**Hand-over after the visit to the regional waterways authority**

They maintain dykes and canal banks where ride-on machines have rolled over. They want a tracked, radio-controlled slope mower, run on batteries, with the operator standing clear. It will go to tender. We should plan on 200 a year, including the road authorities that copy their specification.

What they need:

- 800 mm cut, set by radio anywhere from 30 to 130 mm high. The cutter must ride over humps.
- Climb 40° at 2.5 km/h, and stand there without power.
- 48 V, to suit their depot chargers, which give 16 A. One hour's mowing at a mean draw of 1,900 W, then recharged within 4 hours.
- At most 300 kg, and no more than 1,400 mm long, 1,400 mm wide and 650 mm high. It shares a trailer and works under low branches.
- Mean ground pressure on the level below 20 kPa, because the turf protects the dyke.
- Blades at rest within 3 s of a stop command, a lost signal or a power failure. Bystanders must be shielded from thrown stones. The tender asks for a risk assessment to EN ISO 12100.
- A dead machine must be winched off the bank. Their shackles have 16 mm pins.
- It works in wet grass and mud, and is hosed down daily.

Tenders are scored on ten-year upkeep. Wear parts must be obtainable from more than one source, and a depot fitter must be able to change them with ordinary tools.

The price to win is about €18,000, so the works cost should stay under €9,500. There is no budget for large tooling.

We have our usual machine shop, welding bay, sheet-metal shop and paint line. Outside, we can call on foundries, moulders, gear cutters, rubber and spring makers, heat treaters, printing bureaus and electronics assemblers.

**Design reasoning**

**1. What the slope asks**

I size for the 300 kg limit and expect about 290 kg: 287 kg of parts, and the cables.

- Pull along a 40° slope at 300 kg: 300 × 9.81 × sin 40° = 1.9 kN.
- Rolling resistance, taken as 10 % of the load on the ground: 0.23 kN.
- Sideways tipping: the track centres are 1,100 mm apart. To tip over the lower one at 40°, the centre of gravity would have to be 550 / tan 40° = 655 mm up. The whole machine is only 598 mm high.

So the layout stays low and wide. Across the slope, grip is the open question, not tipping. Holding at 40° takes friction of tan 40° = 0.84, which wet grass can't promise. Until steel studs screwed into the stock tracks pass a test of grip and turf damage, the machine may mow only up and down the bank, on a winch line from the crest. Across it, the line would swing the machine round, as both tow eyes are at one end.

**2. Three small blades, one motor**

A single 800 mm blade also sweeps 800 mm lengthwise, nearly all the 875 mm between the cross members. Three 280 mm blades, with the middle one 140 mm ahead, need 420 mm. They stand 260 mm apart across the machine, so their paths overlap by 20 mm. The stagger puts neighbouring axes 295 mm apart, so the tips clear by 15 mm without timing.

Three motors would need three drivers and three brakes. The cost aim decides for one 1,900 W motor and one V-belt. Pulleys of 118 and 85 mm raise 3,000 rpm to about 4,160, or 61 m/s at the tips. A sprung jockey keeps the belt tight.

The width follows from the cut: an 826 mm deck, rails 840 mm apart inside, then the tracks, 1,250 mm overall. The price is 225 mm uncut on each side, so passes must overlap.

**3. A deck that hangs and floats**

The deck is folded from 3 mm steel. Skirts, a baffle at the drive end and a sloping nose ring the blades. The side skirts reach 5 mm below the cut.

Rigid height screws would dig the deck into humps. Four 220 mm arms on two cross shafts carry it level instead, joined by tie rods. Two electro-hydraulic rams push on 110 mm levers. The 57 kg deck asks 57 × 9.81 × 220 / 110 = 1.1 kN of both together, and each gives 1.5 kN. Slots of 25 mm in the rams' forks let the ground lift the deck by up to 50 mm. From a cut of 103 mm upward a stop ends the float sooner, at 153 mm.

**4. Drives that climb and hold**

Each side has a 1,000 W motor, a coaxial planetary reducer and an 11-tooth sprocket of 252 mm pitch diameter.

| Ratio | Speed | Rated torque |
|---|---|---|
| 30:1 | 4.8 km/h | 86 N m |
| 45:1 | 3.2 km/h | 129 N m |
| **50:1** | **2.9 km/h** | **143 N m** |
| 60:1 | 2.4 km/h | 172 N m |

At 290 kg a sprocket needs 129 N m, all that 45:1 is rated for, so 30:1 is too weak and 60:1 too slow. At 300 kg it needs 133 N m, just over the rating but well under the 258 N m peak. The reducers must therefore change to 50:1, for 143 N m at 2.9 km/h; the model still has 45:1.

The spring-applied brake gives 4 × 45 = 180 N m at the sprocket. Holding 300 kg needs 119 N m without help from rolling resistance. A hand lever releases it for winching.

**5. Running gear from standard parts**

The track is a stock 150 × 72 × 38 rubber one, available from several makers. Its two 790 mm contact lengths give 290 × 9.81 / 0.237 m² = 12 kPa.

Aluminium discs turn on sealed 6204 bearings. There is no suspension, which saves parts but passes every jolt to the frame.

An M12 screw pushes each idler on a 30 mm square slide, and a bolt locks it. The bolt also carries the slide from below, and with a stretched track the idler hangs 212 mm beyond it, so the slide is solid bar. A 2 kN pull there gives 424 N m, or 94 MPa.

**6. Frame and hood without tooling**

The frame is welded from S235 square tube with 3 mm walls. If one 40 mm hanger took a whole side at 300 kg, 1.47 kN at 110 mm would stress it to about 35 MPa. Jolts come on top, so the welds' fatigue life is still to be tested on rough ground.

A moulded hood would be lighter, but 200 a year won't pay for a mould of that size. The hood is therefore 1.5 mm steel, folded and welded, with 45° shoulders. It opens 39° on two gas springs, and two star knobs hold it shut. The blue end panel has a pattern of star holes; the hood's wall behind it is closed there, so they give no ventilation.

**7. Battery, wiring and stops**

The controller stops the cutter at 15 % charge, to leave enough for driving home. One hour then needs 1,900 / 0.85 / 48 = 47 Ah. Four hours at 16 A allow 64 Ah. 50 Ah would fall short once the pack has aged below 93 % of its capacity, so I choose 60 Ah of lithium iron phosphate, good down to 78 %. That pack is 204 mm high. Under a hood of 560 mm its strap would have less than 2 mm to spare, so the hood's top is at 580 mm.

All three motors at rated load and 85 % efficiency draw 3,900 / 0.85 / 48 = 96 A. The main fuse is 150 A, and isolator and contactor are rated 200 A.

The electrical units on the tray are sealed one by one, because the hood is open below. The main fuse has a sealed holder too, as rubber boots on its terminals alone would leave the fuse open to the hose. The travel cables end in keyed plugs, which reach the motors through rubber sleeves in the cross member. The cutter's cables rise in a loop that follows the deck's 140 mm of travel.

Two stop buttons in series drop the contactor, the drivers' enable lines and all brakes, whatever the controller does. If the radio's stop went through the controller and that hung, the operator couldn't stop the machine from afar. The receiver is therefore a safety-rated one, whose own relays open the buttons' circuit on a stop command, or within 0.5 s of a lost signal.

**Making, at 200 a year**

- Frame: sawn and drilled tube, laser-cut plates, MIG welded, powder coated.
- Deck, hood, guards, tray: laser cut and folded. This suits the cost aim, and asks for straight bends and, on deck and hood, open corners that are welded shut.
- Discs, spindles, hubs, axles, pulleys: turned, with bearing seats cut in one chucking where they must run true.
- Blades: laser cut, bent, hardened and ground.
- Bearing blocks: milled from flat bar.
- Antenna cap: printed in nylon powder.
- Bought: tracks, geared motors, cutter motor, rams, battery, drivers, belt, bearings, gas springs.

**Assembly**

1. Weld and coat the frame, deck, hood and lift shafts.
2. Fit the slides and idlers, drawn back, then drives, sprockets and discs.
3. Lever on the tracks and tighten them.
4. Fit the switch panel and the lift shafts.
5. Build the deck on the bench, hang it, then pin on tie rods and rams.
6. Fit the electrics tray, battery and harness.
7. Fit the hood, gas springs and guards. Test the stops, then the machine on a slope.

In service, each blade comes off with one M12 bolt. The belt comes out with the motor in place, because the legs of the motor's bridge stand outside its loop. A spanner sets the tracks.

**Check against the brief**

| Target | Verdict |
|---|---|
| 800 mm cut | Met: 2 × 260 + 280 = 800 mm |
| Cut height 30 to 130 mm, floating | Height met: 10 to 150 mm. Riding over humps to be tested: 50 mm of float up to a 103 mm cut, but only 23 mm at 130 mm |
| 40° at 2.5 km/h | Torque and speed just suffice at 290 kg, but at 300 kg the torque is about 3 % over the motors' rating, hence the change to 50:1. Grip on wet grass missed without a winch line, until studs pass their test; end-to-end stability to be tested |
| Stand without power | Brakes suffice, 180 against 119 N m; grip on wet grass missed in the same way |
| One hour at 1,900 W | Met: 77 minutes to the cutter's cut-off with a new pack, and still an hour with one aged to 47 / 60 = 78 % of its capacity |
| Recharge in 4 h at 16 A | Met: 1,900 / 48 / 16 = 2.5 h after the hour's mowing. From empty about 3.8 h. Whether the chargers' end voltage suits the pack must be asked of the authority |
| 300 kg | Estimated 290 kg, with only 10 kg in hand; to be weighed |
| 1,400 × 1,400 × 650 mm | Met: about 1,250 × 1,250 × 598 mm |
| 20 kPa | Met at 12 kPa, also at 300 kg |
| Blades at rest in 3 s | To be tested. About 0.027 kg m² × 314 rad/s / 6 N m = 1.4 s; longer with a stretched belt, and up to 0.5 s more after a lost signal |
| Thrown stones, EN ISO 12100 | Blades ringed in steel, but at a 130 mm cut the skirts hang 125 mm above the ground. Chain curtains must close that gap, and aren't in the model yet; then to be tested and assessed |
| 16 mm shackle | Met: 30 mm eyes in 8 mm plate. Winching 300 kg takes 2.1 kN, or 9 MPa in the 15 mm edges of one eye |
| Hosing down | To be tested; the electrical units on the tray are sealed, the main fuse included, and the rams are rated IP66, for strong water jets |
| Wear parts, ordinary tools | Sources met for track, belt and bearings; blades, sprockets and wheel discs are our own, so we give their drawings to a second maker. Tools met for blades, belt and tracks; wheel and upper spindle bearings need a press, so we stock discs with bearings fitted, and spindle housings with bearings and spindle, to swap with hand tools. Second sources for the battery and the cost of ten years' upkeep have still to be worked out |
| €9,500 | Not costed; it decided the single cutter motor and the folded steel. Quotes and a full costing are needed before we bid |

Weak spots I accept: steady work at full load on all motors would empty the pack to its 15 % limit in 32 minutes. A full pack can't take the energy of a long descent, so the controller slows the machine and closes the brakes. That could strand it on the bank, so this one stays open: charging must end short of full, or a braking resistor be added. A few cut edges, such as the hood's notch for the switch panel, need a file by hand.

The tracks' studs aren't in the model that follows: their length, number and pattern have still to be worked out, by trials of grip and turf damage on wet grass. Its release waits until they, the chain curtains and the 50:1 reducers are fitted and tested, and until the radio's stop is tested, also with the controller dead.

design.py (build123d, millimetres) builds the pieces and their assembly, and ends with product, the parts list, where each made piece names the folder of its shop programs. Its other words: bodies: what moves as one, the first standing still; joins: how the copies of a body hold; joints: a tree, each at 0 in the pose drawn; stops: copies that meet at the end of a range; loops: pins that close a linkage; couples: gears, screws, belts and cables; springs: their two ends; cables: drawn only; order: each copy with the way it comes from, and how far; show: about six seconds of the product at work; bends: pressed aside as the other moves; yearly: how many are made in a year; spec: the ratings, loads, sizes and flows of such a product; drives: what moves each axis; tools: tool points with their payload; tolerances: datums, sizes and fits that matter, by piece. Part 1 of 4:

FILE: design.py
"""Tracked remote slope mower: 48 V, three blades, 800 mm cut. The drive end faces -y."""

from math import acos, asin, atan2, cos, degrees, dist, hypot, pi, radians, sin, sqrt, tan

from build123d import *


SIDES = (-1, 1)
SIDE_NAMES = ("left", "right")

# Stock
SKIN, SHEET, GAUGE, PLATE, SLAB = 1.5, 2, 3, 8, 15
TUBE, BEAM, BRACE, WALL, TUBE_R = 40, 50, 30, 3, 5
SEAM = 0.2
VENT = 5
CLEAR = {3: 3.4, 5: 5.5, 6: 6.6, 8: 9, 10: 11}
PITCH = {3: 0.5, 4: 0.7, 5: 0.8, 6: 1, 8: 1.25, 10: 1.5, 12: 1.75}
TAP_DRILL = {5: 4.2, 6: 5, 8: 6.8, 10: 8.5, 12: 10.2}
CLINCH_HOLE, STUD_HOLE = {5: 6.4}, 6
RIVET_NUT = {5: (7, 4, 10), 6: (9, 5, 12), 8: (11, 5, 14)}  # hole, start of the thread, length as set
WELD_NUT = {8: (10.5, 0.9, 14, 6.5), 10: (12.5, 1.15, 17, 8)}  # DIN 929: hole, pilot's height, flats, whole height
SEAT_PRESS, WHEEL_PRESS, SEAT_SLIDE = 0.01, 0.02, 0.02
POINT = 0.18  # height of a 140 degree drill point, in diameters

# Hood
HOOD, HOOD_CHAMFER, HOOD_TOP, HOOD_RIM = 910, 60, 580, 308
HOOD_FACE = HOOD / 2
HOOD_FLAT = HOOD_FACE - HOOD_CHAMFER
HOOD_WALL = HOOD_TOP - HOOD_CHAMFER - HOOD_RIM
RIB_H, RIB_W, RIB_SKEW, RIB_X = 18, 74, 190, 240
RIB_END = HOOD_FLAT - RIB_H
RELIEF_TIP, RELIEF_FRONT, RELIEF_BACK = (-48, 52), -247, 55
HOOD_VENT_XS = (-RIB_X, RIB_X / 2, RIB_X)  # under the ribs and the relief
CAP_AT, CAP_D, CAP_TOP_D, CAP_WALL = (-314, 303), 116, 86, 2.5
CAP_SCREW_R, CAP_SCREWS, ANTENNA_THREAD = 37, 3, 12
PANEL_W, PANEL_H, PANEL_Z = 772, 145, 411
PANEL_SCREW_X, PANEL_SCREW_Z = 246, 61
STAR_X, STAR_PITCH, STAR_ROWS, STAR_R, STAR_CORE = 318, 24, 5, 9, 3.8
HINGE_X, HINGE_Y, HINGE_Z, HINGE_W, HINGE_R, HINGE_LEAF = 320, -459, 305, 48, 4, 32
HINGE_SCREW_PITCH, HINGE_UP, HINGE_IN = 30, 23, 19
HOOD_OPEN = 39
HINGE_RAIL, HINGE_RAIL_Z = (780, 25, 30), HOOD_RIM + 2
FOOT_X, FOOT_W, FOOT_H, FOOT_L, FOOT_SLOT = 300, 50, 40, 70, (17, 11)
KNOB_Y, KNOB_D, KNOB_L = 505, 40, 16  # DIN 6336
HANDLE_Z, HANDLE_SPAN, HANDLE_RISE, HANDLE_W, HANDLE_FOOT = 479, 130, 50, 25, 24
STOP_X, STOP_DROP = 330, 40  # on the far shoulder
STRUT_TRAVEL = 120
STRUT_X, STRUT_LOW, STRUT_HIGH, STRUT_EYE, STRUT_PIN, STRUT_SHOULDER = 407, (-300, 278), (-30, 470), 9.6, 8, 10

# Running gear; the track is the standard 150 x 72 x 38
TRACK_X, TRACK_W, LINKS = 550, 150, 38
CARCASS, CORD, LUG_H, HORN_H, HORN_GAP, HORN_W = 14, 8, 18, 22, 30, 16
TRACK_HOLE = (26, 38)
SPROCKET_Y, SPROCKET_Z, SPROCKET_R, TEETH, SPROCKET_T, SPROCKET_PHASE = -556, 258, 118, 11, 20, 6
WHEEL_D, WHEEL_W, WHEEL_YS, WHEEL_RECESS, WHEEL_LIP = 130, 25, (-415, -140, 105, 375), 36, 7
WHEEL_Z = LUG_H + CARCASS + WHEEL_D / 2
ROLLER_Y, ROLLER_Z = WHEEL_YS[1], 310
IDLER_D, IDLER_Y, IDLER_Z, IDLER_TRAVEL, IDLER_TAKE_UP = 100, 420, 290, 50, 12
WHEEL_BEARING = (20, 47, 14)  # 6204
CIRCLIP_GROOVE, CIRCLIP_T = (49.5, 1.9), 1.75  # DIN 472 47
AXLE_D, AXLE_SHOULDER, AXLE_HOLE, AXLE_THREAD = 26, 39, 26.2, 16  # a 6204 needs a shoulder of 25.6
AXLE_WASHER = (9, 28, 3)  # ISO 7094
JOURNAL_L = WHEEL_BEARING[2] - 0.5
WHEEL_BACK = WHEEL_W - WHEEL_LIP - WHEEL_BEARING[2]
ROLLER_SHOULDER = TRACK_X - WHEEL_W / 2 + WHEEL_BACK

# Frame
FRAME_X, FRAME_Z = 460, 280
FRAME_TOP, FRAME_UNDER, RAIL_X = FRAME_Z + TUBE / 2, FRAME_Z - TUBE / 2, FRAME_X - TUBE / 2
NEAR_Y = -445
FAR_Y = 470
RAIL_Y, RAIL_L = (NEAR_Y + FAR_Y) / 2, FAR_Y - NEAR_Y - TUBE
BEAM_OVER = 25
BEAM_Y, BEAM_L, BEAM_TOP = (WHEEL_YS[0] + WHEEL_YS[-1]) / 2, WHEEL_YS[-1] - WHEEL_YS[0] + 2 * BEAM_OVER, WHEEL_Z + BEAM / 2
OUTRIGGER_Y, OUTRIGGER_L = -395, TRACK_X - RAIL_X + TUBE + 5
HANGER_Y, HANGER_FOOT = 218, WHEEL_Z - TUBE / 2 - 5
GUIDE_POST_Y, GUIDE_STAY_Y, GUIDE_FROM, GUIDE_TO = 315, 75, 25, 345
BRACE_ANGLE, KNEE_ANGLE = 52, 38
BEARER_YS, BEARER_L = (-100, 380), 880
BEARER_Z, TRAY_Z = FRAME_TOP + TUBE / 2, FRAME_TOP + TUBE
SLEEVE_X, SLEEVE_D, SLEEVE_BORE = 282, 24, 20
TOW_X, TOW_Y, TOW_PLATE, TOW_EYE, TOW_HOLE = 275, 500, (120, 80), (-30, 10), 30

# Track tensioner
SLIDE, SLIDE_EYE_L, SLIDE_EYE_R, LOCK_Y, LOCK_L, LOCK_OUT = 30, 22, 22, 220, 35, 14
SLIDE_PLAY = (TUBE - 2 * WALL - SLIDE) / 2
GUIDE_Z = IDLER_Z - SLIDE_PLAY + 0.2
TENSION_D, TENSION_L, COLLAR_D, COLLAR_L, TENSION_STEM, TENSION_FLATS = 12, 80, 24, 6, 36, (10, 16)
SLIDE_FROM = GUIDE_FROM + COLLAR_L + IDLER_TRAVEL
SLIDE_TO = IDLER_Y - SLIDE_EYE_L
SLIDE_L = SLIDE_TO - SLIDE_FROM - SLAB
SLIDE_R, SLIDE_BORE, SLIDE_BORE_L = 2, TENSION_D + 1, TENSION_L - SLAB + 3
CLIP_GROOVE = (8, 1.05)  # DIN 6799 8

# Travel drives
GUARD_IN, GUARD_FRONT, GUARD_BACK, GUARD_TOP, GUARD_LOW, GUARD_CHAMFER, GUARD_R = 190, -645, -490, 338, 210, 32, 40
GUARD_L = FRAME_X + SLAB - GUARD_IN - 1
PLATE_X, GUARD_SCREW_YS, GUARD_THREAD = FRAME_X + SLAB / 2, (-596, -512), 12
GUARD_STUD, GUARD_BRACKET, GUARD_BRACKET_END = (240, -512), (50, 6, 8), -534  # width, thickness, bend radius
PAD_X, PAD = 390, (80, 20, 8)
SPIGOT_D, REDUCER_PCD, REDUCER_L, NOSE_L, REDUCER_THREAD = 80, 115, 95, 48, 18
MOTOR_D, MOTOR_L, BRAKE_L, COWL_D, COWL_L, GRILLE_D = 120, 115, 26, 132, 55, 80
RELEASE_R, RELEASE_W, RELEASE_T, RELEASE_ANGLE = 100, 14, 5, 45
TERMINAL_R, PLUG_D, PLUG_IN, PLUG_GRIP = 66, 19.8, 6, (26, 22)
OUTPUT_D, HUB_FROM, HUB_D, HUB_FLANGE, HUB_PCD = 30, 52, 50, (104, 12), 78
HUB_SEAT = TRACK_X - FRAME_X - SPROCKET_T / 2
HUB_TO = HUB_SEAT + SPROCKET_T
KEY_W, KEY_H, KEY_SUNK, DRIVE_KEY_L, PULLEY_KEY_L = 8, 7, 4, 36, 20  # DIN 6885 A
END_WASHER = (40, 4)
RATIO = 45

# Deck
CUT, CUT_HEIGHT, CUT_RANGE = 800, 92, (10, 150)
DECK_Z, DECK_W, DECK_NEAR, DECK_FAR, DECK_SKIRT = 196, 826, -440, 240, 109
STRIP_L, STRIP_H, STRIP_PITCH, STRIP_SCREWS, STRIP_DROP = 780, 20, 82, 10, 66
NOSE_RISE, NOSE_ANGLE, BAFFLE_Y = 45, 30, -296
NOSE_RUN = NOSE_RISE / tan(radians(NOSE_ANGLE))
DECK_RIB_YS, DECK_RIB_H = (-70, 70), 40
BLADE_D, BLADE_W, BLADE_T, BLADE_R, BLADE_CRANK, BLADE_SLOPE, BLADE_SEAT = 280, 50, 4, 8, 12, 20, 60
BEVEL_FROM, BEVEL_ANGLE, BEVEL_LAND = 80, 30, 0.5
SAIL_X, SAIL_L, SAIL_H, SAIL_ANGLE = 107, 46, 18, 30
SPINDLE_X, SPINDLE_Y, STAGGER = (CUT - BLADE_D) / 2, -140, 140
SPINDLES = [(-SPINDLE_X, SPINDLE_Y), (0, SPINDLE_Y + STAGGER), (SPINDLE_X, SPINDLE_Y)]
SPINDLE_BEARING = (25, 52, 15)  # 6205
HOUSING_D, HOUSING_DROP, HOUSING_FLANGE, HOUSING_PCD, HOUSING_BORE, SPACER_D = 66, 70, (108, 8), 88, 45, 32
SEAT_D, DOG_D, DOG_FLATS, DOG_L = 44, 24, 18, 3.5
BLADE_TOP = CUT_HEIGHT + BLADE_CRANK + BLADE_T - DECK_Z
GROOVE_W, GROOVE_DEPTH, GROOVE_ANGLE, GROOVE_DATUM, BELT_H = 13, 12, 34, 3.3, 8  # ISO 4183, section A
PULLEY_D, PULLEY_W, PULLEY_HUB = 85 + 2 * GROOVE_DATUM, 18, 8
MOTOR_PULLEY_D, MOTOR_PULLEY_HUB, MOTOR_PULLEY_RECESS = 118 + 2 * GROOVE_DATUM, 19, (42, 11)
BELT_Z = HOUSING_FLANGE[1] + PULLEY_HUB + PULLEY_W / 2
PULLEY_TOP = BELT_Z + PULLEY_W / 2
CUTTER_X, CUTTER_Y, CUTTER_L, CUTTER_PCD, CUTTER_SPIGOT = 130, -335, 165, 100, 60
CUTTER_SOCKET_R, CUTTER_SOCKET_Z, CUTTER_SOCKET_YS = 78, 85, (-58, -30, -14)
CUTTER_BOX, CUTTER_BOX_AT = (40, 80, 40), (70, -30)  # its terminal box
BRIDGE_X, BRIDGE_T, BRIDGE_H, BRIDGE_SPAN, BRIDGE_W, BRIDGE_FOOT = 145, 4, 60, 224, 140, 32
BRIDGE_BOLTS, BRIDGE_LIPS = (260, 112), (54, 22)
BACK_IDLER_AT, JOCKEY_D, JOCKEY_W, JOCKEY_BOSS = (128, -92), 120, 20, 7
PIVOT_AT, JOCKEY_R, JOCKEY_ANGLE, JOCKEY_SWING, TAIL_R, TAIL_ANGLE = (-135, -105), 140, -45, (-15, 12), 150, 88
PIVOT_BASE, PIVOT_PLAY, ARM_STOP_R, ARM_STOP_ANGLE, ARM_STOP_H = (40, 2), 0.05, 50, 20, 20
SPRING_WIRE, SPRING_D, SPRING_COILS, SPRING_FREE, SPRING_ANCHOR_X, SPRING_PIN_H = 3.2, 23, 39, 140, -346, 24
COVER = [(262, -252), (322, -160), (322, 66), (-362, 66), (-362, -190), (-120, -300), (29, -300), (29, -252)]
COVER_H, COVER_GAP, POST_D, COVER_HOLE = 38, 10, 12, 44

SHAFT_YS, SHAFT_Z, SHAFT_D, SHAFT_JOURNAL, SHAFT_PLAY = (-170, 310), 322, 25, 20, 0.15
ARM, ARM_DROP, TIE_R, PUSH_R, CRANK_X, CRANK_HUB, EYE_R = 220, 22, 70, 110, 376, 22, 14
ARM_REACH = sqrt(ARM**2 - ARM_DROP**2)
LUG_X, LUG_FOOT, LUG_TAB, LUG_Z = CRANK_X + PLATE + 2, 60, 30, SHAFT_Z - ARM_DROP
LUG_HOLE, LUG_SLOT, TIE_HOLE, FLOAT, CRANK_SEAT = 10.2, 6, 10.5, 25, 23
TIE_WAIST, TIE_BLEND = 22, 10
PIN_D, PIN_PLAY, PIN_GRIP, PIN_HEAD, PIN_TIP, EYE_BUSH = 10, 0.05, 18.8, (16, 3), 4, (12, 18, 1)
BLOCK, BLOCK_BOLTS, SHAFT_BUSH = (70, 20, 42), 48, (24, 28, 2)
SHAFT_SHOULDER, SHAFT_END = RAIL_X - BLOCK[1] / 2 - SHAFT_BUSH[2] - 0.5, RAIL_X + BLOCK[1] / 2
ANCHOR_Y, PUSH_Z = -20, SHAFT_Z + PUSH_R
DECK_STOP_W, DECK_STOP_GAP = 20, 3
DECK_STOP_Z = DECK_Z + CUT_RANGE[1] - CUT_HEIGHT + DECK_STOP_GAP
LIFT_ANGLES = [asin((h - CUT_HEIGHT - ARM_DROP) / ARM) + asin(ARM_DROP / ARM) for h in CUT_RANGE]
RAM_L = SHAFT_YS[1] - ANCHOR_Y
RAM_RANGE = [hypot(RAM_L + PUSH_R * sin(a), PUSH_R * (1 - cos(a))) - RAM_L for a in LIFT_ANGLES]

TRAY_W, TRAY_FROM, TRAY_TO, TRAY_LIP, TRAY_SCREW_X = 650, -215, 405, 50, 295
TRAY_RIB_YS, TRAY_RIB_H = (130, 250), 25
FLOOR = TRAY_Z + SHEET
FEET = 4
STUD, STUD_D, BOOT_H, BOOT_GRIP, SOCKET_Z = 6, 14, 18, 0.8, 14
BATTERY_AT, BATTERY, BATTERY_STUD_Z, STRAP_W, STRAP_FOOT = (-120, 185), (340, 220, 204), 135, 80, 28
STRAP_SCREWS = (50, BATTERY[1] + 2 * SHEET + STRAP_FOOT + 4)
CHOCK_H, CHOCK_X = 40, BATTERY[0] / 2 + 0.5
STRAP_PAD, STRAP_SQUEEZE = (60, 160, 8), 2
STRAP_RISE = GAUGE + BATTERY[2] + STRAP_PAD[2] - STRAP_SQUEEZE
DRIVERS_AT, DRIVER, DRIVER_SCREWS = [(x, -105) for x in (-195, 0, 195)], (120, 100, 50), (136, 70)
MAIN_LEAD, FEED_LEAD, POWER_LEAD, LEAD, THIN_LEAD = 10, 6, 12, 5, 3
FIXED_BEND, FLEXING_BEND = 3.4, 5  # radii, in cable diameters
LOOP_Y, LOOP_TOPS = TRAY_FROM - FLEXING_BEND * POWER_LEAD - 1, (505, 474, 464)
OUTLET_XS, OUTLET_Z, GRIP_X, GRIP = (18, 34, 46), 26, 30, (52, 22)
CLIP_H, CLIP_BORE, HOOD_CLIP_YS, FRAME_CLIP_X, STOP_CLIP_XS, STOP_CLIP_Y = 30, 11.5, (150, -100, -350), -345, (-150, 150), 360
LOOM_H, LOOM_BORE, LOOM_Y, LOOM_CLIP_XS = 60, 16, 42, (-280, -200, -60, 10)
BOX_AT, BOX, BOX_WALL, BOX_LID, BOX_SCREWS, BOX_POSTS = (203, 245), (200, 130, 62), 3, 10, (216, 80), (186, 116)
BOARD, BOARD_T, BOARD_SCREWS, BOARD_Z, BOARD_SHIFT = (156, 90), 1.6, (146, 80), 9, 10
PLUG_ROW, PLUG_PITCH, PLUGS, ENTRY_Z, ENTRY = 38, 14, 9, 46, (130, 16)
BUS_AT, BUS = (-82, -12), (110, 50, 36)
CONTACTOR_AT, CONTACTOR = (46, -12), (60, 46, 60)
CONTROL_FUSE_AT, SMALL_FUSE = (140, -12), (50, 22, 24)
PRECHARGE_AT, PRECHARGE = (232, -12), (60, 36, 28)
FUSE_AT, FUSE = (-10, 348), (70, 30, 28)
CHARGE_FUSE_AT = (-225, 330)
CONVERTER_AT, CONVERTER = (135, 100), (64, 56, 30)
RELAYS_AT, RELAYS = (262, 95), (80, 44, 30)
SWITCH_PANEL_W, SWITCH_PANEL_TOP, SWITCH_PANEL_SCREW_X, SWITCH_Z = 440, 452, 170, 415
SWITCH_FACE = FAR_Y - TUBE / 2
SONAR_X, GAUGE_X, LIDAR_X, SOCKET_X, ISOLATOR_X = 180, 100, -50, -120, 18
FLANGE_SCREWS, LENS_D, SONAR_THREAD, BUTTON_THREAD = 50, 32, 18, 22
HOOD_SWITCH_X, HOOD_SWITCH_Z = 250, 360


def at(x, y, z, way=(0, 0, 1), x_dir=None):
    """A place whose z points along way."""
    return Plane((x, y, z), x_dir or ((0, 1, 0) if abs(way[0]) == 1 else (1, 0, 0)), way).location


def grid(pitch_x, pitch_y):
    return [(i * pitch_x / 2, j * pitch_y / 2) for i in SIDES for j in SIDES]


def bolt_circle(d, count=4, start=45):
    return [(d / 2 * cos(radians(start + 360 * k / count)), d / 2 * sin(radians(start + 360 * k / count))) for k in range(count)]


def shifted(centre, points):
    return [(centre[0] + x, centre[1] + y) for x, y in points]


def polar(centre, r, angle):
    return (centre[0] + r * cos(radians(angle)), centre[1] + r * sin(radians(angle)))


def row(pitch, count):
    return [(k - (count - 1) / 2) * pitch for k in range(count)]


def turn(profile, mode=Mode.ADD):
    """Revolves a profile of (diameter, z) about z."""
    with BuildSketch(Plane.XZ) as section:
        Polygon(*[(d / 2, z) for d, z in profile], align=None)
    revolve(section.sketch, Axis.Z, mode=mode)


def rod(d, z0, z1, places=((0, 0),), plane=Plane.XY, mode=Mode.ADD):
    with BuildSketch(plane.offset(z0)) as section:
        with Locations(*places):
            Circle(d / 2)
    extrude(section.sketch, z1 - z0, mode=mode)


def bore(d, z0, z1, places=((0, 0),), plane=Plane.XY):
    rod(d, z0, z1, places, plane, Mode.SUBTRACT)


def block(w, h, z0, z1, places=((0, 0),), r=0, plane=Plane.XY, mode=Mode.ADD):
    with BuildSketch(plane.offset(z0)) as section:
        with Locations(*places):
            RectangleRounded(w, h, r) if r else Rectangle(w, h)
    extrude(section.sketch, z1 - z0, mode=mode)


def slot(run, width, z0, z1, centre=(0, 0), angle=0, plane=Plane.XY):
    with BuildSketch(plane.offset(z0)) as section:
        with Locations(centre):
            SlotCenterToCenter(run, width, rotation=angle)
    extrude(section.sketch, z1 - z0, mode=Mode.SUBTRACT)


def hexagon(flats, z0, z1, mode=Mode.ADD):
    with BuildSketch(Plane.XY.offset(z0)) as section:
        RegularPolygon(flats / 2, 6, major_radius=False)
    extrude(section.sketch, z1 - z0, mode=mode)


def tap_depth(d, thread):
    """Depth of the tap drill's full diameter under a blind thread."""
    return thread + round(3 * PITCH[d])


def blind_thread(d, face, way, thread):
    """A tapped hole on the axis, into the face at that z."""
    core, deep = TAP_DRILL[d], tap_depth(d, thread)
    steps = [(0, 0), (d, 0), (d, thread), (core, thread), (core, deep), (0, deep + POINT * core)]
    turn([(dia, face + way * z) for dia, z in steps], Mode.SUBTRACT)


def keyseat(shaft, length, z):
    with BuildSketch(Plane.YZ.offset(shaft / 2 - KEY_SUNK)) as seat:
        with Locations((0, z)):
            SlotOverall(length, KEY_W, rotation=90)
    extrude(seat.sketch, KEY_SUNK, mode=Mode.SUBTRACT)


def keyway_top(shaft):
    return shaft / 2 + KEY_H - KEY_SUNK + 0.3


def keyway(shaft, z0, z1):
    block(keyway_top(shaft), KEY_W, z0, z1, [(keyway_top(shaft) / 2, 0)], mode=Mode.SUBTRACT)


def tube(plane, size, length, r=TUBE_R):
    """Square tube along the plane's normal, centred on it."""
    with BuildSketch(plane) as section:
        RectangleRounded(size, size, r)
        RectangleRounded(size - 2 * WALL, size - 2 * WALL, r - WALL, mode=Mode.SUBTRACT)
    extrude(section.sketch, length / 2, both=True)


def setback(t, r, angle):
    return (r + t if angle > 0 else r) * tan(radians(abs(angle)) / 2)


def leaf(plane, outline, t):
    """A flat of sheet that lies under the plane."""
    with BuildSketch(plane) as flat:
        Polygon(*outline, align=None)
    extrude(flat.sketch, t, dir=-plane.z_dir)


def bend(edge, length, t, r, angle):
    """Bends the sheet under edge about its x, downward for a positive angle; gives the plane of the next flat."""
    a, depth = radians(angle), r + t if angle > 0 else -r
    centre = edge.origin - edge.z_dir * depth
    with BuildSketch(Plane(edge.origin - edge.z_dir * (t / 2), edge.x_dir, edge.y_dir)) as section:
        Rectangle(length, t)
    revolve(section.sketch, Axis(centre, edge.x_dir * (-1 if angle > 0 else 1)), abs(angle))
    normal = edge.z_dir * cos(a) + edge.y_dir * sin(a)
    return Plane(centre + normal * depth, edge.x_dir, normal)


def ahead(plane, run):
    return Plane(plane.origin + plane.y_dir * run, plane.x_dir, plane.z_dir)


def folded(start, width, t, r, legs, angles, bent=0):
    """A strip along start's y; legs are measured to the sharp corners of its upper face."""
    backs = [bent, *(setback(t, r, a) for a in angles), 0]
    for k, leg in enumerate(legs):
        flat = leg - backs[k] - backs[k + 1]
        leaf(start, [(-width / 2, 0), (width / 2, 0), (width / 2, flat), (-width / 2, flat)], t)
        if k < len(angles):
            start = bend(ahead(start, flat), width, t, r, angles[k])


def hat(span, rise, foot, width, t, along_x=True):
    """A strip folded to a hat section that stands on z = 0; span is measured outside."""
    reach = span / 2 + foot
    start = Plane((-reach, 0, t), (0, -1, 0), (0, 0, 1)) if along_x else Plane((0, -reach, t))
    folded(start, width, t, t, [foot, rise, span, rise, foot], [-90, 90, 90, -90])


def edge_plane(a, b):
    """On the edge from a to b of an anticlockwise outline, with y pointing outward."""
    return Plane((Vector(*a) + Vector(*b)) / 2, Vector(*a) - Vector(*b), (0, 0, 1))


def inset(corners, backs):
    """The outline with each edge moved in by its own amount."""
    ways = [(Vector(*b) - Vector(*a)).normalized() for a, b in zip(corners, corners[1:] + corners[:1])]
    moved = []
    for k, corner in enumerate(corners):
        u, v = ways[k - 1], ways[k]
        p = Vector(*corner) + (v * backs[k - 1] - u * backs[k]) / u.cross(v).Z
        moved.append((p.X, p.Y))
    return moved


def pan(corners, t, angle, slants):
    """A top at z = 0 with a flange down from each edge that has a slant; the flanges' inner corners stand a seam apart."""
    back, a, n = setback(t, t, angle), radians(angle), len(corners)
    top = inset(corners, [back] * n)
    leaf(Plane.XY, top, t)
    ways = [Vector(*top[(k + 1) % n]) - Vector(*top[k]) for k in range(n)]
    mitres = [tan(radians(ways[k - 1].get_angle(ways[k])) / 2) for k in range(n)]
    for k, slant in enumerate(slants):
        if not slant:
            continue
        half, flat = ways[k].length / 2, slant - back
        flange = bend(edge_plane(top[k], top[(k + 1) % n]), 2 * half, t, t, angle)
        far = [(back + slant * cos(a) - t * sin(a)) * m - SEAM for m in (mitres[k], mitres[(k + 1) % n])]
        near = far if angle == 90 else (0, 0)
        leaf(flange, [(-half - near[1], 0), (half + near[0], 0), (half + far[0], flat), (-half - far[1], flat)], t)


def wrap(wheels, grow=0):
    """Arcs (centre, radius, start, sweep) of a belt that runs anticlockwise round wheels (x, y, radius); a negative radius bears on its back."""
    normals = []
    for (x0, y0, r0), (x1, y1, r1) in zip(wheels, wheels[1:] + wheels[:1]):
        normals.append(atan2(y1 - y0, x1 - x0) - acos((r0 - r1) / hypot(x1 - x0, y1 - y0)))
    return [((x, y), r + grow, normals[k - 1], (normals[k] - normals[k - 1]) % (2 * pi) - 2 * pi * (r < 0)) for k, (x, y, r) in enumerate(wheels)]


def on_arc(arc, part):
    (x, y), r, start, sweep = arc
    return (x + r * cos(start + part * sweep), y + r * sin(start + part * sweep))


def loop(arcs):
    with BuildLine() as line:
        for arc, following in zip(arcs, arcs[1:] + arcs[:1]):
            ThreePointArc(on_arc(arc, 0), on_arc(arc, 0.5), on_arc(arc, 1))
            Line(on_arc(arc, 1), on_arc(following, 0))
    return line.wire()


def loop_length(arcs):
    return sum(a[1] * a[3] + dist(on_arc(a, 1), on_arc(b, 0)) for a, b in zip(arcs, arcs[1:] + arcs[:1]))


def station(arcs, run):
    """Point and outward direction at that distance along a loop."""
    run %= loop_length(arcs)
    for arc, following in zip(arcs, arcs[1:] + arcs[:1]):
        if run <= arc[1] * arc[3]:
            return on_arc(arc, run / (arc[1] * arc[3])), arc[2] + run / arc[1]
        run -= arc[1] * arc[3]
        a, b = on_arc(arc, 1), on_arc(following, 0)
        if run <= dist(a, b):
            return tuple(p + (q - p) * run / dist(a, b) for p, q in zip(a, b)), following[2]
        run -= dist(a, b)


def link_outline(eyes):
    """A flat link: the hull of its eyes (x, y, radius), taken anticlockwise."""
    return Face(loop(wrap(eyes)))


# Hood

PANEL_HOLES = [(x, z) for x in row(PANEL_SCREW_X, 3) for z in row(2 * PANEL_SCREW_Z, 2)]
HINGE_XS = [s * HINGE_X + dx for s in SIDES for dx in row(HINGE_SCREW_PITCH, 2)]
CAP_HOLES = bolt_circle(2 * CAP_SCREW_R, CAP_SCREWS, 90)
SKIN_BACK = setback(SKIN, SKIN, 45)
STOP_Y = HOOD_FLAT + STOP_DROP
RIB_SLANT = (RIB_H - SKIN * cos(pi / 4)) * sqrt(2)


def make_hood_shell():
    flat = HOOD_FLAT - SKIN_BACK
    top = [(-flat, -flat), (flat, -flat), (flat, flat), (-flat, flat)]
    with BuildPart() as shell:
        leaf(Plane.XY, top, SKIN)
        for a, b in zip(top, top[1:] + top[:1]):
            shoulder = bend(edge_plane(a, b), 2 * flat, SKIN, SKIN, 45)
            folded(shoulder, 2 * flat, SKIN, SKIN, [HOOD_CHAMFER * sqrt(2), HOOD_WALL], [45], SKIN_BACK)
        bore(CLINCH_HOLE[5], HOOD_FLAT, HOOD_FACE, [(x, PANEL_Z + z - HOOD_TOP) for x, z in PANEL_HOLES], Plane.XZ)
        bore(CLEAR[5] + 0.5, HOOD_FLAT, HOOD_FACE, [(x, HINGE_Z + HINGE_UP - HOOD_TOP) for x in HINGE_XS], Plane.XZ)
        notch = [(0, HOOD_RIM - HOOD_TOP)]  # for the switch panel
        block(SWITCH_PANEL_W + 8, 2 * (SWITCH_PANEL_TOP + 6 - HOOD_RIM), -HOOD_FACE, -HOOD_FLAT, notch, 6, Plane.XZ, Mode.SUBTRACT)
        bore(BUTTON_THREAD + 0.5, -SKIN, 0, [(s * STOP_X, 0) for s in SIDES], Plane((0, STOP_Y, -STOP_DROP), (1, 0, 0), (0, 1, 1)))
        bore(ANTENNA_THREAD + 0.5, -SKIN, 0, [CAP_AT])
        bore(CLEAR[3], -SKIN, 0, [(CAP_AT[0] + x, CAP_AT[1] + y) for x, y in CAP_HOLES])
        bore(VENT, -SKIN, 0, [(x, 0) for x in HOOD_VENT_XS])
    return shell.part


def make_hood_corner():
    half, lean = HOOD_CHAMFER / sqrt(2), degrees(atan2(1, sqrt(2)))
    back, peak = setback(SKIN, SKIN, lean), hypot(half, HOOD_CHAMFER)
    with BuildPart() as corner:
        leaf(Plane.XZ, [(-half, -HOOD_WALL), (half, -HOOD_WALL), (half, -back), (-half, -back)], SKIN)
        gable = bend(ahead(Plane.XZ, -back), 2 * half, SKIN, SKIN, lean)
        leaf(gable, [(-half, 0), (half, 0), (0.6, peak - back - 1.5), (-0.6, peak - back - 1.5)], SKIN)
    return corner.part


def make_hood_rib():
    corners = [(i * RIB_W / 2 + j * RIB_SKEW / 2, j * RIB_END) for i, j in ((-1, -1), (1, -1), (1, 1), (-1, 1))]
    with BuildPart() as rib:
        pan(corners, SKIN, 45, [RIB_SLANT] * 4)
    return rib.part


def make_hood_relief():
    """A raised triangle with its tip at the origin; its open side lies on the right rib's flank."""
    front, rear = [Vector(RIB_X - RIB_W / 2 + y * RIB_SKEW / (2 * RIB_END), y) - Vector(*RELIEF_TIP) for y in (RELIEF_FRONT, RELIEF_BACK)]
    along = (rear - front).normalized()
    tip, near, far = [Vector(*p) for p in inset([(0, 0), (front.X, front.Y), (rear.X, rear.Y)], [SKIN_BACK, SKIN + SEAM, SKIN_BACK])]
    ends = [p - (p - tip).normalized() * SKIN for p in (near, far)]
    mitre, spread = 1 / tan(radians(front.get_angle(rear)) / 2), SKIN_BACK + RIB_H - 2 * SKIN * cos(pi / 4)
    with BuildPart() as relief:
        leaf(Plane.XY, [(p.X, p.Y) for p in (tip, ends[0], near + along * 10, far - along * 10, ends[1])], SKIN)
        for way, end, open_side in ((1, ends[0], -along), (-1, ends[1], along)):
            half, flat, corner = (end - tip).length / 2, RIB_SLANT - SKIN_BACK, radians((end - tip).get_angle(open_side))
            flange = bend(edge_plane(*[(p.X, p.Y) for p in (tip, end)[::way]]), 2 * half, SKIN, SKIN, 45)
            trim = (RIB_H - SKIN + spread * cos(corner)) / sin(corner) - SKIN + SEAM
            leaf(flange, [(way * x, y) for x, y in ((-half, 0), (half, 0), (half + spread * mitre - SEAM, flat), (trim - half, flat))], SKIN)
    return relief.part


def make_antenna_cap():
    inner, roof = 1.3 * CAP_WALL * 2, RIB_H - CAP_WALL
    with BuildPart() as cap:
        under_roof = CAP_D - inner - (CAP_D - CAP_TOP_D) * roof / RIB_H
        turn([(CAP_D - inner, 0), (CAP_D, 0), (CAP_TOP_D, RIB_H), (0, RIB_H), (0, roof), (under_roof, roof)])
        rod(7.5, 0, roof, CAP_HOLES)
        bore(2.3, 0, 11, CAP_HOLES)
    return cap.part


def make_end_panel():
    star = [bolt_circle(2 * (STAR_CORE if k % 2 else STAR_R), 10, 90)[k] for k in range(10)]
    with BuildPart() as panel:
        with BuildSketch():
            RectangleRounded(PANEL_W, PANEL_H, 2)
            with Locations((-STAR_X, 0), (STAR_X, 0)):
                with GridLocations(STAR_PITCH, STAR_PITCH, STAR_ROWS, STAR_ROWS):
                    Polygon(*star, align=None, mode=Mode.SUBTRACT)
            with Locations(*PANEL_HOLES):
                Circle(CLEAR[5] / 2, mode=Mode.SUBTRACT)
        extrude(amount=SHEET)
    return panel.part


def make_hood_foot():
    with BuildPart() as foot:
        folded(Plane((0, FOOT_L, 0), (1, 0, 0), (0, 0, -1)), FOOT_W, GAUGE, GAUGE, [FOOT_L, FOOT_H], [90])
        slot(FOOT_SLOT[0] - FOOT_SLOT[1], FOOT_SLOT[1], 0, GAUGE, (0, KNOB_Y - HOOD_FACE), 90)
    return foot.part


def make_hood_handle():
    with BuildPart() as handle:
        hat(HANDLE_SPAN, HANDLE_RISE, HANDLE_FOOT, HANDLE_W, GAUGE)
    return handle.part


STRUT_FACE, STRUT_THREAD, STRUT_HOLE = STRUT_X + STRUT_SHOULDER / 2, 11, 6.2
STRUT_ROOT = HOOD_FLAT + HOOD_TOP - SKIN * sqrt(2) - STRUT_FACE - GAUGE


def make_strut_bracket():
    """Hangs from the hood's shoulder, in the plane of the gas spring's push."""
    return make_lug([(-130, 0), (130, 0)], (0, STRUT_ROOT - STRUT_HIGH[1]), EYE_R, STRUT_HOLE, GAUGE)


def make_hinge_rail():
    """Stiffens the rim between the corners, where the hinges hold back the gas springs."""
    length, depth, height = HINGE_RAIL
    with BuildPart() as rail:
        folded(Plane((0, depth, 0), (1, 0, 0), (0, 0, -1)), length, GAUGE, GAUGE, [depth, height], [90])
        bore(CLINCH_HOLE[5], -GAUGE, 0, [(x, HINGE_Z + HINGE_UP - HINGE_RAIL_Z) for x in HINGE_XS], Plane.XZ)
    return rail.part


def make_hinge_leaf(upper):
    """Half of a 48 mm stainless butt hinge; the pin lies along x."""
    third, holes = HINGE_W / 3, row(HINGE_SCREW_PITCH, 2)
    with BuildPart() as half:
        if upper:
            block(HINGE_W, HINGE_LEAF - 5, -HINGE_R, GAUGE - HINGE_R, [(0, (HINGE_LEAF + 5) / 2)], plane=Plane.XZ)
            block(third - 0.4, 6, -HINGE_R, GAUGE - HINGE_R, [(0, 3)], plane=Plane.XZ)
            rod(2 * HINGE_R, 0.2 - third / 2, third / 2 - 0.2, plane=Plane.YZ)
            bore(4.1, -third, third, plane=Plane.YZ)
            bore(CLEAR[5], -HINGE_R, 0, [(x, HINGE_UP) for x in holes], Plane.XZ)
        else:
            under = FRAME_TOP - HINGE_Z
            block(HINGE_W, HINGE_LEAF - 7, under, under + GAUGE, [(0, (HINGE_LEAF + 3) / 2)])
            block(third, 7, under, under + GAUGE, [(-third, 2), (third, 2)])
            for s in SIDES:
                rod(2 * HINGE_R, s * third / 2, s * HINGE_W / 2, plane=Plane.YZ)
            rod(4, -third, third, plane=Plane.YZ)
            bore(CLEAR[5], under, 0, [(x, HINGE_IN) for x in holes])
    return half.part


def swung(point, angle):
    """Where a point (y, z) of the hood lies when it is open by that angle."""
    y, z, a = point[0] - HINGE_Y, point[1] - HINGE_Z, radians(angle)
    return (HINGE_Y + y * cos(a) - z * sin(a), HINGE_Z + y * sin(a) + z * cos(a))


STRUT_L = dist(STRUT_LOW, STRUT_HIGH)
STRUT_STROKE = dist(STRUT_LOW, swung(STRUT_HIGH, HOOD_OPEN)) - STRUT_L
STRUT_PISTON, STRUT_MOUTH = 210, 210 - STRUT_STROKE - 10


def strut_eye(z):
    rod(16, -STRUT_EYE / 2, STRUT_EYE / 2, [(0, z)], Plane.YZ)
    bore(STRUT_PIN + 0.1, -STRUT_EYE, STRUT_EYE, [(0, z)], Plane.YZ)


def make_strut_rod():
    with BuildPart() as piston:
        turn([(0, 5), (8, 5), (8, STRUT_PISTON), (14.9, STRUT_PISTON), (14.9, STRUT_PISTON + 10), (0, STRUT_PISTON + 10)])
        strut_eye(0)
    return piston.part


def make_strut_tube():
    """With the hood shut, 20 mm of the stroke are left."""
    gland, bottom = STRUT_MOUTH + 10, STRUT_PISTON + 10 + STRUT_TRAVEL - STRUT_STROKE
    with BuildPart() as cylinder:
        turn([(8.1, STRUT_MOUTH), (18, STRUT_MOUTH), (18, STRUT_L - 32), (7.5, STRUT_L - 28), (7.5, STRUT_L - 5), (0, STRUT_L - 5),
              (0, bottom), (15, bottom), (15, gland), (8.1, gland)])
        strut_eye(STRUT_L)
    return cylinder.part


def make_strut_screw():  # shoulder screw
    with BuildPart() as screw:
        turn([(0, -STRUT_THREAD), (6, -STRUT_THREAD), (6, 0), (STRUT_PIN, 0), (STRUT_PIN, STRUT_SHOULDER), (13, STRUT_SHOULDER), (13, STRUT_SHOULDER + 5.5), (0, STRUT_SHOULDER + 5.5)])
        hexagon(4, STRUT_SHOULDER + 2, STRUT_SHOULDER + 5.5, Mode.SUBTRACT)
    return screw.part


def make_hood_knob():
    with BuildPart() as knob:
        turn([(0, -KNOB_L), (8, -KNOB_L), (8, 0), (18, 0), (18, 12), (KNOB_D, 14), (KNOB_D, 23), (KNOB_D - 8, 26), (0, 26)])
        bore(14, 11, 26, bolt_circle(KNOB_D + 7, 7))
    return knob.part


def make_antenna():
    with BuildPart() as puck:
        turn([(0, -12), (ANTENNA_THREAD, -12), (ANTENNA_THREAD, 0), (52, 0), (52, 9), (44, 13), (0, 13)])
    return puck.part


# Frame

ALONG_X, ALONG_Y = Plane.YZ, Plane.XZ


def make_near_cross_member():
    with BuildPart() as member:
        tube(ALONG_X, TUBE, 2 * FRAME_X)
        bore(SLEEVE_D, -TUBE, TUBE, [(s * SLEEVE_X, 0) for s in SIDES], Plane.XZ)
        bore(RIVET_NUT[5][0], 0, TUBE, [(x, HINGE_Y + HINGE_IN - NEAR_Y) for x in HINGE_XS])
    return member.part


def make_far_cross_member():
    with BuildPart() as member:
        tube(ALONG_X, TUBE, 2 * FRAME_X)
        bore(RIVET_NUT[6][0], 0, TUBE, [(x, 0) for x in row(SWITCH_PANEL_SCREW_X, 3)], Plane.XZ)
    return member.part


KNOB_THREAD = (FOOT_X - TOW_X, KNOB_Y - TOW_Y)


def make_tow_plate():
    """Takes a shackle for towing or lashing; the hood's foot is screwed down on it."""
    with BuildPart() as plate:
        block(*TOW_PLATE, -PLATE / 2, PLATE / 2, r=12)
        bore(TOW_HOLE, -PLATE / 2, PLATE / 2, [TOW_EYE])
        bore(8, -PLATE / 2, PLATE / 2, [KNOB_THREAD])
    return plate.part


BLOCK_BOLT_YS = [y + dy for y in SHAFT_YS for dy in row(BLOCK_BOLTS, 2)]


def make_side_rail():
    with BuildPart() as rail:
        tube(ALONG_Y, TUBE, RAIL_L)
        bore(RIVET_NUT[8][0], 0, TUBE, [(0, y - RAIL_Y) for y in BLOCK_BOLT_YS])
        bore(CLEAR[8], -TUBE, TUBE, [(STRUT_LOW[0] - RAIL_Y, STRUT_LOW[1] - FRAME_Z)], Plane.YZ)
    return rail.part


def make_tray_bearer():
    with BuildPart() as bearer:
        tube(ALONG_X, TUBE, BEARER_L)
        bore(RIVET_NUT[6][0], 0, TUBE, [(s * TRAY_SCREW_X, 0) for s in SIDES])
    return bearer.part


def make_track_beam():
    with BuildPart() as beam:
        tube(ALONG_Y, BEAM, BEAM_L)
        bore(AXLE_HOLE, -BEAM, BEAM, [(y - BEAM_Y, 0) for y in WHEEL_YS], Plane.YZ)
    return beam.part


def make_strut(size, length):
    """A square-cut post or stub along z, with a vent hole."""
    with BuildPart() as strut:
        tube(Plane.XY, size, length)
        bore(VENT, 0, size, plane=Plane.YZ)
    return strut.part


GUIDE_POST_L = GUIDE_Z - TUBE / 2 - BEAM_TOP
HANGER_L = FRAME_UNDER - HANGER_FOOT
HANGER_ARM_L = TRACK_X - BEAM / 2 - FRAME_X
GUIDE_STAY_L = TRACK_X - TUBE / 2 - FRAME_X


def make_outrigger():
    return make_strut(TUBE, OUTRIGGER_L)


def make_guide_post():
    return make_strut(TUBE, GUIDE_POST_L)


def make_hanger():
    return make_strut(TUBE, HANGER_L)


def make_hanger_arm():
    return make_strut(TUBE, HANGER_ARM_L)


def make_guide_stay():
    return make_strut(BRACE, GUIDE_STAY_L)


def make_brace(length, start, end):
    """A brace along z, with its two ends mitred by those angles."""
    with BuildPart() as brace:
        tube(Plane.XY, BRACE, length + 3 * BRACE)
        split(bisect_by=Plane((0, 0, -length / 2), z_dir=(-sin(radians(start)), 0, cos(radians(start)))))
        split(bisect_by=Plane((0, 0, length / 2), z_dir=(sin(radians(end)), 0, -cos(radians(end)))))
        bore(VENT, -BRACE, 0, plane=Plane.YZ)
    return brace.part


NEAR_BRACE_L = (FRAME_UNDER - TUBE - BEAM_TOP) / sin(radians(BRACE_ANGLE))
KNEE_RUN = TRACK_X - FRAME_X - 3
KNEE_L = KNEE_RUN / cos(radians(KNEE_ANGLE))


def make_near_brace():
    return make_brace(NEAR_BRACE_L, 90 - BRACE_ANGLE, 90 - BRACE_ANGLE)


def make_knee_brace():
    return make_brace(KNEE_L, -KNEE_ANGLE, 90 - KNEE_ANGLE)


PLATE_HALF = GUARD_TOP - GAUGE - SPROCKET_Z


def make_motor_plate():
    """Carries the reducer; its top and front edges are the guard's seat."""
    front, back, half, cut = GUARD_FRONT + GAUGE - SPROCKET_Y, OUTRIGGER_Y - TUBE / 2 - SPROCKET_Y, PLATE_HALF, GUARD_CHAMFER - 1
    shoulder, top, under = NEAR_Y - TUBE / 2 - SPROCKET_Y, FRAME_TOP - 2 - SPROCKET_Z, FRAME_UNDER - TUBE + TUBE_R - SPROCKET_Z
    outline = [(front, cut - half), (front + cut, -half), (shoulder - cut, -half), (shoulder, under - 15), (back, under),
               (back, top), (shoulder + 10, top), (shoulder - cut, half), (front + cut, half), (front, half - cut)]
    core, deep = TAP_DRILL[6], tap_depth(6, GUARD_THREAD)
    with BuildPart() as tapped_hole:
        turn([(0, 0), (6, 0), (6, GUARD_THREAD), (core, GUARD_THREAD), (core, deep), (0, deep + 0.3 * core)])
    with BuildPart() as plate:
        with BuildSketch() as blank:
            Polygon(*outline, align=None)
            fillet(blank.vertices().filter_by(lambda v: v.X < back - 1), 6)
            Circle(SPIGOT_D / 2 + 0.3, mode=Mode.SUBTRACT)
            with Locations(*bolt_circle(REDUCER_PCD)):
                Circle(CLEAR[10] / 2, mode=Mode.SUBTRACT)
        extrude(amount=SLAB / 2, both=True)
        with Locations(*[at(y - SPROCKET_Y, half, 0, (0, -1, 0)) for y in GUARD_SCREW_YS]):
            add(tapped_hole.part, mode=Mode.SUBTRACT)
    return plate.part


def make_lug(foot, eye, r, hole, t=PLATE, run=0):
    """A plate with an eye, which is a slot if it has a run; foot lists the corners of its welded edge, anticlockwise."""
    arc = wrap([(*foot[-1], 0), (*eye, r), (*foot[0], 0)])[1]
    with BuildPart() as lug:
        with BuildSketch():
            with BuildLine():
                Polyline(on_arc(arc, 1), *foot, on_arc(arc, 0))
                ThreePointArc(on_arc(arc, 0), on_arc(arc, 0.5), on_arc(arc, 1))
            make_face()
            with Locations(eye):
                SlotCenterToCenter(run, hole, mode=Mode.SUBTRACT) if run else Circle(hole / 2, mode=Mode.SUBTRACT)
        extrude(amount=t / 2, both=True)
    return lug.part


ROLLER_FOOT = FRAME_UNDER + TUBE_R + 1


def make_roller_bracket():
    return make_lug([(-40, 0), (40, 0)], (0, ROLLER_Z - ROLLER_FOOT), 24, AXLE_HOLE)


def make_ram_anchor():
    """Sits on the top and the far side of the bearer. Its leg is the floating deck's upper stop, and meets it over a rib."""
    side, sole = TUBE / 2, DECK_STOP_Z - TRAY_Z
    return make_lug([(TUBE_R - side, 0), (side, 0), (side, sole), (side + DECK_STOP_W, sole)], (ANCHOR_Y - BEARER_YS[0], PUSH_Z - TRAY_Z), EYE_R, EYE_BUSH[0])


def make_pad(w, h, hole, t=PLATE, shift=0):
    with BuildPart() as pad:
        with BuildSketch():
            with Locations((0, shift)):
                RectangleRounded(w, h, 3)
            Circle(hole / 2, mode=Mode.SUBTRACT)
        extrude(amount=t)
    return pad.part


def make_strut_pad():
    return make_pad(40, 22, 6)


def make_guard_bracket():
    top, web, (width, t, r) = GUARD_TOP - GAUGE, NEAR_Y - TUBE / 2, GUARD_BRACKET
    legs = [web - GUARD_CHAMFER - GUARD_BRACKET_END, GUARD_CHAMFER * sqrt(2), top - GUARD_CHAMFER - FRAME_UNDER - TUBE_R]
    with BuildPart() as bracket:
        folded(Plane((0, GUARD_BRACKET_END - GUARD_STUD[1], 0)), width, t, r, legs, [45, 45])
        bore(STUD_HOLE + 2, -t, 0)
    return bracket.part


def make_tube_plug(size):
    inner = size - 2 * WALL
    with BuildPart() as plug:
        block(size, size, 0, 3, r=TUBE_R)
        block(inner, inner, -10, 0, r=TUBE_R - WALL)
        block(inner - 5, inner - 5, -10, 0, mode=Mode.SUBTRACT)
    return plug.part


def make_cable_sleeve():
    with BuildPart() as sleeve:
        turn([(SLEEVE_BORE, 2), (SLEEVE_D + 5, 2), (SLEEVE_D + 5, 0), (SLEEVE_D, 0), (SLEEVE_D, -TUBE - 3), (SLEEVE_BORE, -TUBE - 3)])
    return sleeve.part


def make_rivet_nut(d):
    hole, start, length = RIVET_NUT[d]
    with BuildPart() as nut:
        turn([(d + 0.6, 0), (hole, 0), (hole, -length), (d, -length), (d, -start), (d + 0.6, -start)])
    return nut.part


# Running gear

TRACK_WHEELS = [(SPROCKET_Y, SPROCKET_Z, SPROCKET_R), (WHEEL_YS[0], WHEEL_Z, WHEEL_D / 2), (WHEEL_YS[-1], WHEEL_Z, WHEEL_D / 2),
                (IDLER_Y, IDLER_Z, IDLER_D / 2), (ROLLER_Y, ROLLER_Z, WHEEL_D / 2)]


def make_track_link():
    """Two ribbed tread blocks and two guide horns; z points outward from the cords."""
    foot = [(14, -24), (40, -24), (42, -18), (75, -27), (75, 1), (42, 14), (40, 24), (14, 24)]
    crown = [(17, -17), (36, -17), (38, -11), (68, -20), (68, -3), (38, 6), (36, 17), (17, 17)]
    root, top = CARCASS - CORD - 5, CARCASS - CORD + LUG_H
    with BuildPart() as link:
        for s in SIDES:
            for outline, z in ((foot, root), (crown, top)):
                with BuildSketch(Plane.XY.offset(z)):
                    Polygon(*[(s * x, s * y) for x, y in outline], align=None)
            loft(ruled=True)
            block(2.5, 60, top - 2, top, [(s * (44 + x), 0) for x in row(9, 5)], mode=Mode.SUBTRACT)
            with BuildSketch(Plane.YZ.offset(s * (HORN_GAP + HORN_W) / 2)):
                Polygon((-15, 3 - CORD), (-5, -CORD - HORN_H), (5, -CORD - HORN_H), (15, 3 - CORD), align=None)
            extrude(amount=HORN_W / 2, both=True)
    return link.part

def make_track():
    cords = wrap(TRACK_WHEELS, CORD)
    pitch, first = loop_length(cords) / LINKS, (pi + radians(SPROCKET_PHASE) - cords[0][2] % (2 * pi)) * cords[0][1]
    places = lambda shift: [at(0, y, z, (0, cos(a), sin(a))) for (y, z), a in (station(cords, first + (k + shift) * pitch) for k in range(LINKS))]
    link = make_track_link()
    with BuildPart() as track:
        with BuildSketch(Plane.YZ):
            add(Face(loop(wrap(TRACK_WHEELS, CARCASS)), [loop(wrap(TRACK_WHEELS))]))
        extrude(amount=TRACK_W / 2, both=True)
        with Locations(*places(0)):
            Box(*TRACK_HOLE, 3 * CARCASS, mode=Mode.SUBTRACT)
        with Locations(*places(0.5)):
            add(link)
    return track.part


def wheel_profile(d):
    seat, width = WHEEL_BEARING[1] - WHEEL_PRESS, WHEEL_BEARING[2]
    back, front = -WHEEL_BACK, width + WHEEL_LIP
    return ([(d - 4, front), (d, front - 2), (d, back + 2), (d - 4, back)],
            [(seat + 1, back), (seat, back + 0.5), (seat, width), (WHEEL_RECESS, width), (WHEEL_RECESS, front - 1), (WHEEL_RECESS + 2, front)])


def make_wheel(d):
    rim, hole = wheel_profile(d)
    with BuildPart() as wheel:
        turn(rim + hole)
        bore(CIRCLIP_GROOVE[0], -CIRCLIP_GROOVE[1], 0)
    return wheel.part


def make_road_wheel():
    return make_wheel(WHEEL_D)


def make_idler_wheel():
    return make_wheel(IDLER_D)


def journal(shoulder):
    """From the end of an axle back over the shoulder at that z."""
    d, end = WHEEL_BEARING[0], shoulder + JOURNAL_L
    return [(d - 2, end), (d, end - 1), (d, shoulder), (AXLE_D - 0.2, shoulder), (AXLE_D, shoulder - 0.1)]


def make_wheel_axle():
    half, end = journal(AXLE_SHOULDER), AXLE_SHOULDER + JOURNAL_L
    with BuildPart() as axle:
        turn([(0, end), *half, *[(d, -z) for d, z in half[::-1]], (0, -end)])
        for s in SIDES:
            blind_thread(8, s * end, -s, AXLE_THREAD)
    return axle.part


ROLLER_AXLE_L = ROLLER_SHOULDER - FRAME_X


def make_roller_axle():
    with BuildPart() as axle:
        turn([(0, JOURNAL_L), *journal(0), (AXLE_D, 1 - ROLLER_AXLE_L), (AXLE_D - 2, -ROLLER_AXLE_L), (0, -ROLLER_AXLE_L)])
        blind_thread(8, JOURNAL_L, -1, AXLE_THREAD)
    return axle.part


def make_idler_guide():
    with BuildPart() as guide:
        tube(ALONG_Y, TUBE, GUIDE_TO - GUIDE_FROM)
        bore(WELD_NUT[10][0], -TUBE, 0, [(0, LOCK_Y - (GUIDE_FROM + GUIDE_TO) / 2)])
    return guide.part


def make_guide_end():
    return make_pad(TUBE, TUBE, TENSION_D + 0.3, shift=GUIDE_Z - IDLER_Z)


def make_idler_slide():
    """Square bar along z, drilled behind its nut for the tension screw.
    The lock bolt presses it up against the guide's roof; the guide's weld seam lies below it, where there is room."""
    with BuildPart() as slide:
        block(SLIDE, SLIDE, 0, SLIDE_L, r=SLIDE_R)
        turn([(0, 0), (SLIDE_BORE, 0), (SLIDE_BORE, SLIDE_BORE_L), (0, SLIDE_BORE_L + 0.3 * SLIDE_BORE)], Mode.SUBTRACT)
    return slide.part


def make_slide_eye():
    return make_lug([(s * SLIDE / 2, 0) for s in SIDES], (0, SLIDE_EYE_L), SLIDE_EYE_R, AXLE_HOLE, SLAB)


def make_slide_nut():
    return make_pad(SLIDE - 2 * WALL - 2 * SEAM, SLIDE - 2 * WALL - 2 * SEAM, TENSION_D, SLAB)


TENSION_PLAY = 0.8
TENSION_GROOVE = PLATE + TENSION_PLAY + 2.5
TENSION_RELIEF = (9.5, 4)


def make_tension_screw():
    """The collar's thrust face is z = 0; the thread points to -z, the spanner flats to +z."""
    d, tip, (flats, flat_l), (neck, neck_l) = TENSION_D, -COLLAR_L - TENSION_L, TENSION_FLATS, TENSION_RELIEF
    with BuildPart() as screw:
        turn([(0, TENSION_STEM), (d - 2, TENSION_STEM), (d, TENSION_STEM - 1), (d, 0), (COLLAR_D, 0), (COLLAR_D, -COLLAR_L), (neck, -COLLAR_L),
              (neck, -COLLAR_L - neck_l), (d, -COLLAR_L - neck_l), (d, tip + 1.5), (d - 3, tip), (0, tip)])
        clip_groove(d, TENSION_GROOVE)
        block(d, d, TENSION_STEM - flat_l, TENSION_STEM, [(0, s * (flats + d) / 2) for s in SIDES], mode=Mode.SUBTRACT)
    return screw.part


def clip_groove(d, z):
    core, width = CLIP_GROOVE
    turn([(core, z), (d, z), (d, z + width), (core, z + width)], Mode.SUBTRACT)


# Travel drives


def make_sprocket():
    tip = SPROCKET_R + CARCASS - 1
    with BuildPart() as sprocket:
        with BuildSketch() as blank:
            Circle(SPROCKET_R)
            with PolarLocations(0, TEETH):
                Polygon((SPROCKET_R - 3, -16), (tip, -8), (tip, 8), (SPROCKET_R - 3, 16), align=None)
            fillet(blank.vertices().filter_by(lambda v: hypot(v.X, v.Y) > tip), 4)
            Circle(HUB_D / 2 + 0.2, mode=Mode.SUBTRACT)
            with Locations(*bolt_circle(HUB_PCD)):
                Circle(SPROCKET_BOLT_HOLE / 2, mode=Mode.SUBTRACT)
            with PolarLocations(78, 4):
                RectangleRounded(28, 50, 8, mode=Mode.SUBTRACT)
        extrude(amount=SPROCKET_T)
    return sprocket.part


SPROCKET_BOLT_HOLE = CLEAR[10]


def hub_profile():
    (flange, thick), back = HUB_FLANGE, HUB_FROM - HUB_SEAT
    return [(HUB_D - 2, SPROCKET_T), (HUB_D, SPROCKET_T - 1), (HUB_D, 0), (flange - 1, 0), (flange, -0.5),
            (flange, 0.5 - thick), (flange - 1, -thick), (HUB_D, -thick), (HUB_D, back + 1), (HUB_D - 2, back)]


def make_sprocket_hub():
    back = HUB_FROM - HUB_SEAT
    with BuildPart() as hub:
        turn([*hub_profile(), (OUTPUT_D + 2, back), (OUTPUT_D, back + 1), (OUTPUT_D, SPROCKET_T - 1), (OUTPUT_D + 2, SPROCKET_T)])
        keyway(OUTPUT_D, back, SPROCKET_T)
        bore(10, -HUB_FLANGE[1], 0, bolt_circle(HUB_PCD))
    return hub.part


def make_end_washer():
    with BuildPart() as washer:
        rod(END_WASHER[0], 0, END_WASHER[1])
        bore(CLEAR[10], 0, END_WASHER[1])
    return washer.part


def make_right_guard():
    """The origin is the back inner corner of its top."""
    legs = [GUARD_BACK - GUARD_FRONT - GUARD_CHAMFER, GUARD_CHAMFER * sqrt(2), GUARD_TOP - GUARD_CHAMFER - GUARD_LOW]
    with BuildPart() as guard:
        folded(Plane((GUARD_L / 2, 0, 0), (-1, 0, 0), (0, 0, 1)), GUARD_L, GAUGE, GAUGE, legs, [45, 45])
        fillet(guard.edges().filter_by(Axis.Z).sort_by_distance((0, 0, 0))[0], GUARD_R)
        bore(CLEAR[6], -GAUGE, 0, [(PLATE_X - GUARD_IN, y - GUARD_BACK) for y in GUARD_SCREW_YS])
        bore(STUD_HOLE, -GAUGE, 0, [(GUARD_STUD[0] - GUARD_IN, GUARD_STUD[1] - GUARD_BACK)])
    return guard.part


def make_left_guard():
    with BuildPart() as guard:
        add(make_right_guard())
        mirror(about=Plane.YZ, mode=Mode.REPLACE)
    return guard.part


def make_hood_pad():
    with BuildPart() as pad:
        block(PAD[0], PAD[1], 0, PAD[2], r=2)
    return pad.part


MOTOR_TAIL, ROTOR_D = -REDUCER_L - MOTOR_L, 67


def make_travel_reducer():
    with BuildPart() as housing:
        turn([(35.1, NOSE_L), (SPIGOT_D - 4, NOSE_L), (SPIGOT_D, NOSE_L - 2), (SPIGOT_D, 0), (138, 0), (138, -20), (MOTOR_D, -20), (MOTOR_D, -REDUCER_L),
              (30, -REDUCER_L), (30, -85), (96, -85), (96, -18), (35.1, -18)])
        bore(10, -REDUCER_THREAD, 0, bolt_circle(REDUCER_PCD))
    return housing.part


def make_reducer_output():
    end = HUB_TO - 1
    with BuildPart() as output:
        turn([(0, end), (OUTPUT_D - 2, end), (OUTPUT_D, end - 1), (OUTPUT_D, HUB_FROM), (35, HUB_FROM), (35, -18.2), (92, -18.2), (92, -60), (20.4, -60), (20.4, -40), (0, -40)])
        keyseat(OUTPUT_D, DRIVE_KEY_L, (HUB_FROM + HUB_TO) / 2)
        bore(10, end - 22, end)
    return output.part


def motor_shell(length):
    """A finned motor case with its stator, bored for the rotor. Its tail is at z = 0, where the fan's air enters between the fins."""
    rod(MOTOR_D, 0, length)
    with BuildSketch() as gaps:
        with PolarLocations(MOTOR_D / 2, 24):
            Rectangle(10, 6)
    extrude(gaps.sketch, length - 12, mode=Mode.SUBTRACT)
    bore(ROTOR_D + 1, 12, length - 12)
    bore(17.1, 0, 12)


def rotor_with_fan(length, shaft):
    """From the tail at z = 0; shaft is the profile beyond the core, out to its end on the axis."""
    fan = -BRAKE_L - 3
    turn([(0, fan - 18), (26, fan - 18), (26, fan - 2), (100, fan - 2), (100, fan), (17, fan), (17, 12.2), (ROTOR_D, 12.2), (ROTOR_D, length - 12.2), *shaft])
    with BuildSketch(Plane.XY.offset(fan - 16)) as vanes:
        with PolarLocations(31, 8):
            Rectangle(38, 2)
    extrude(vanes.sketch, 14)


def make_travel_motor():
    with BuildPart() as motor:
        motor_shell(MOTOR_L)
        bore(17.1, 0, MOTOR_L)
    return motor.part
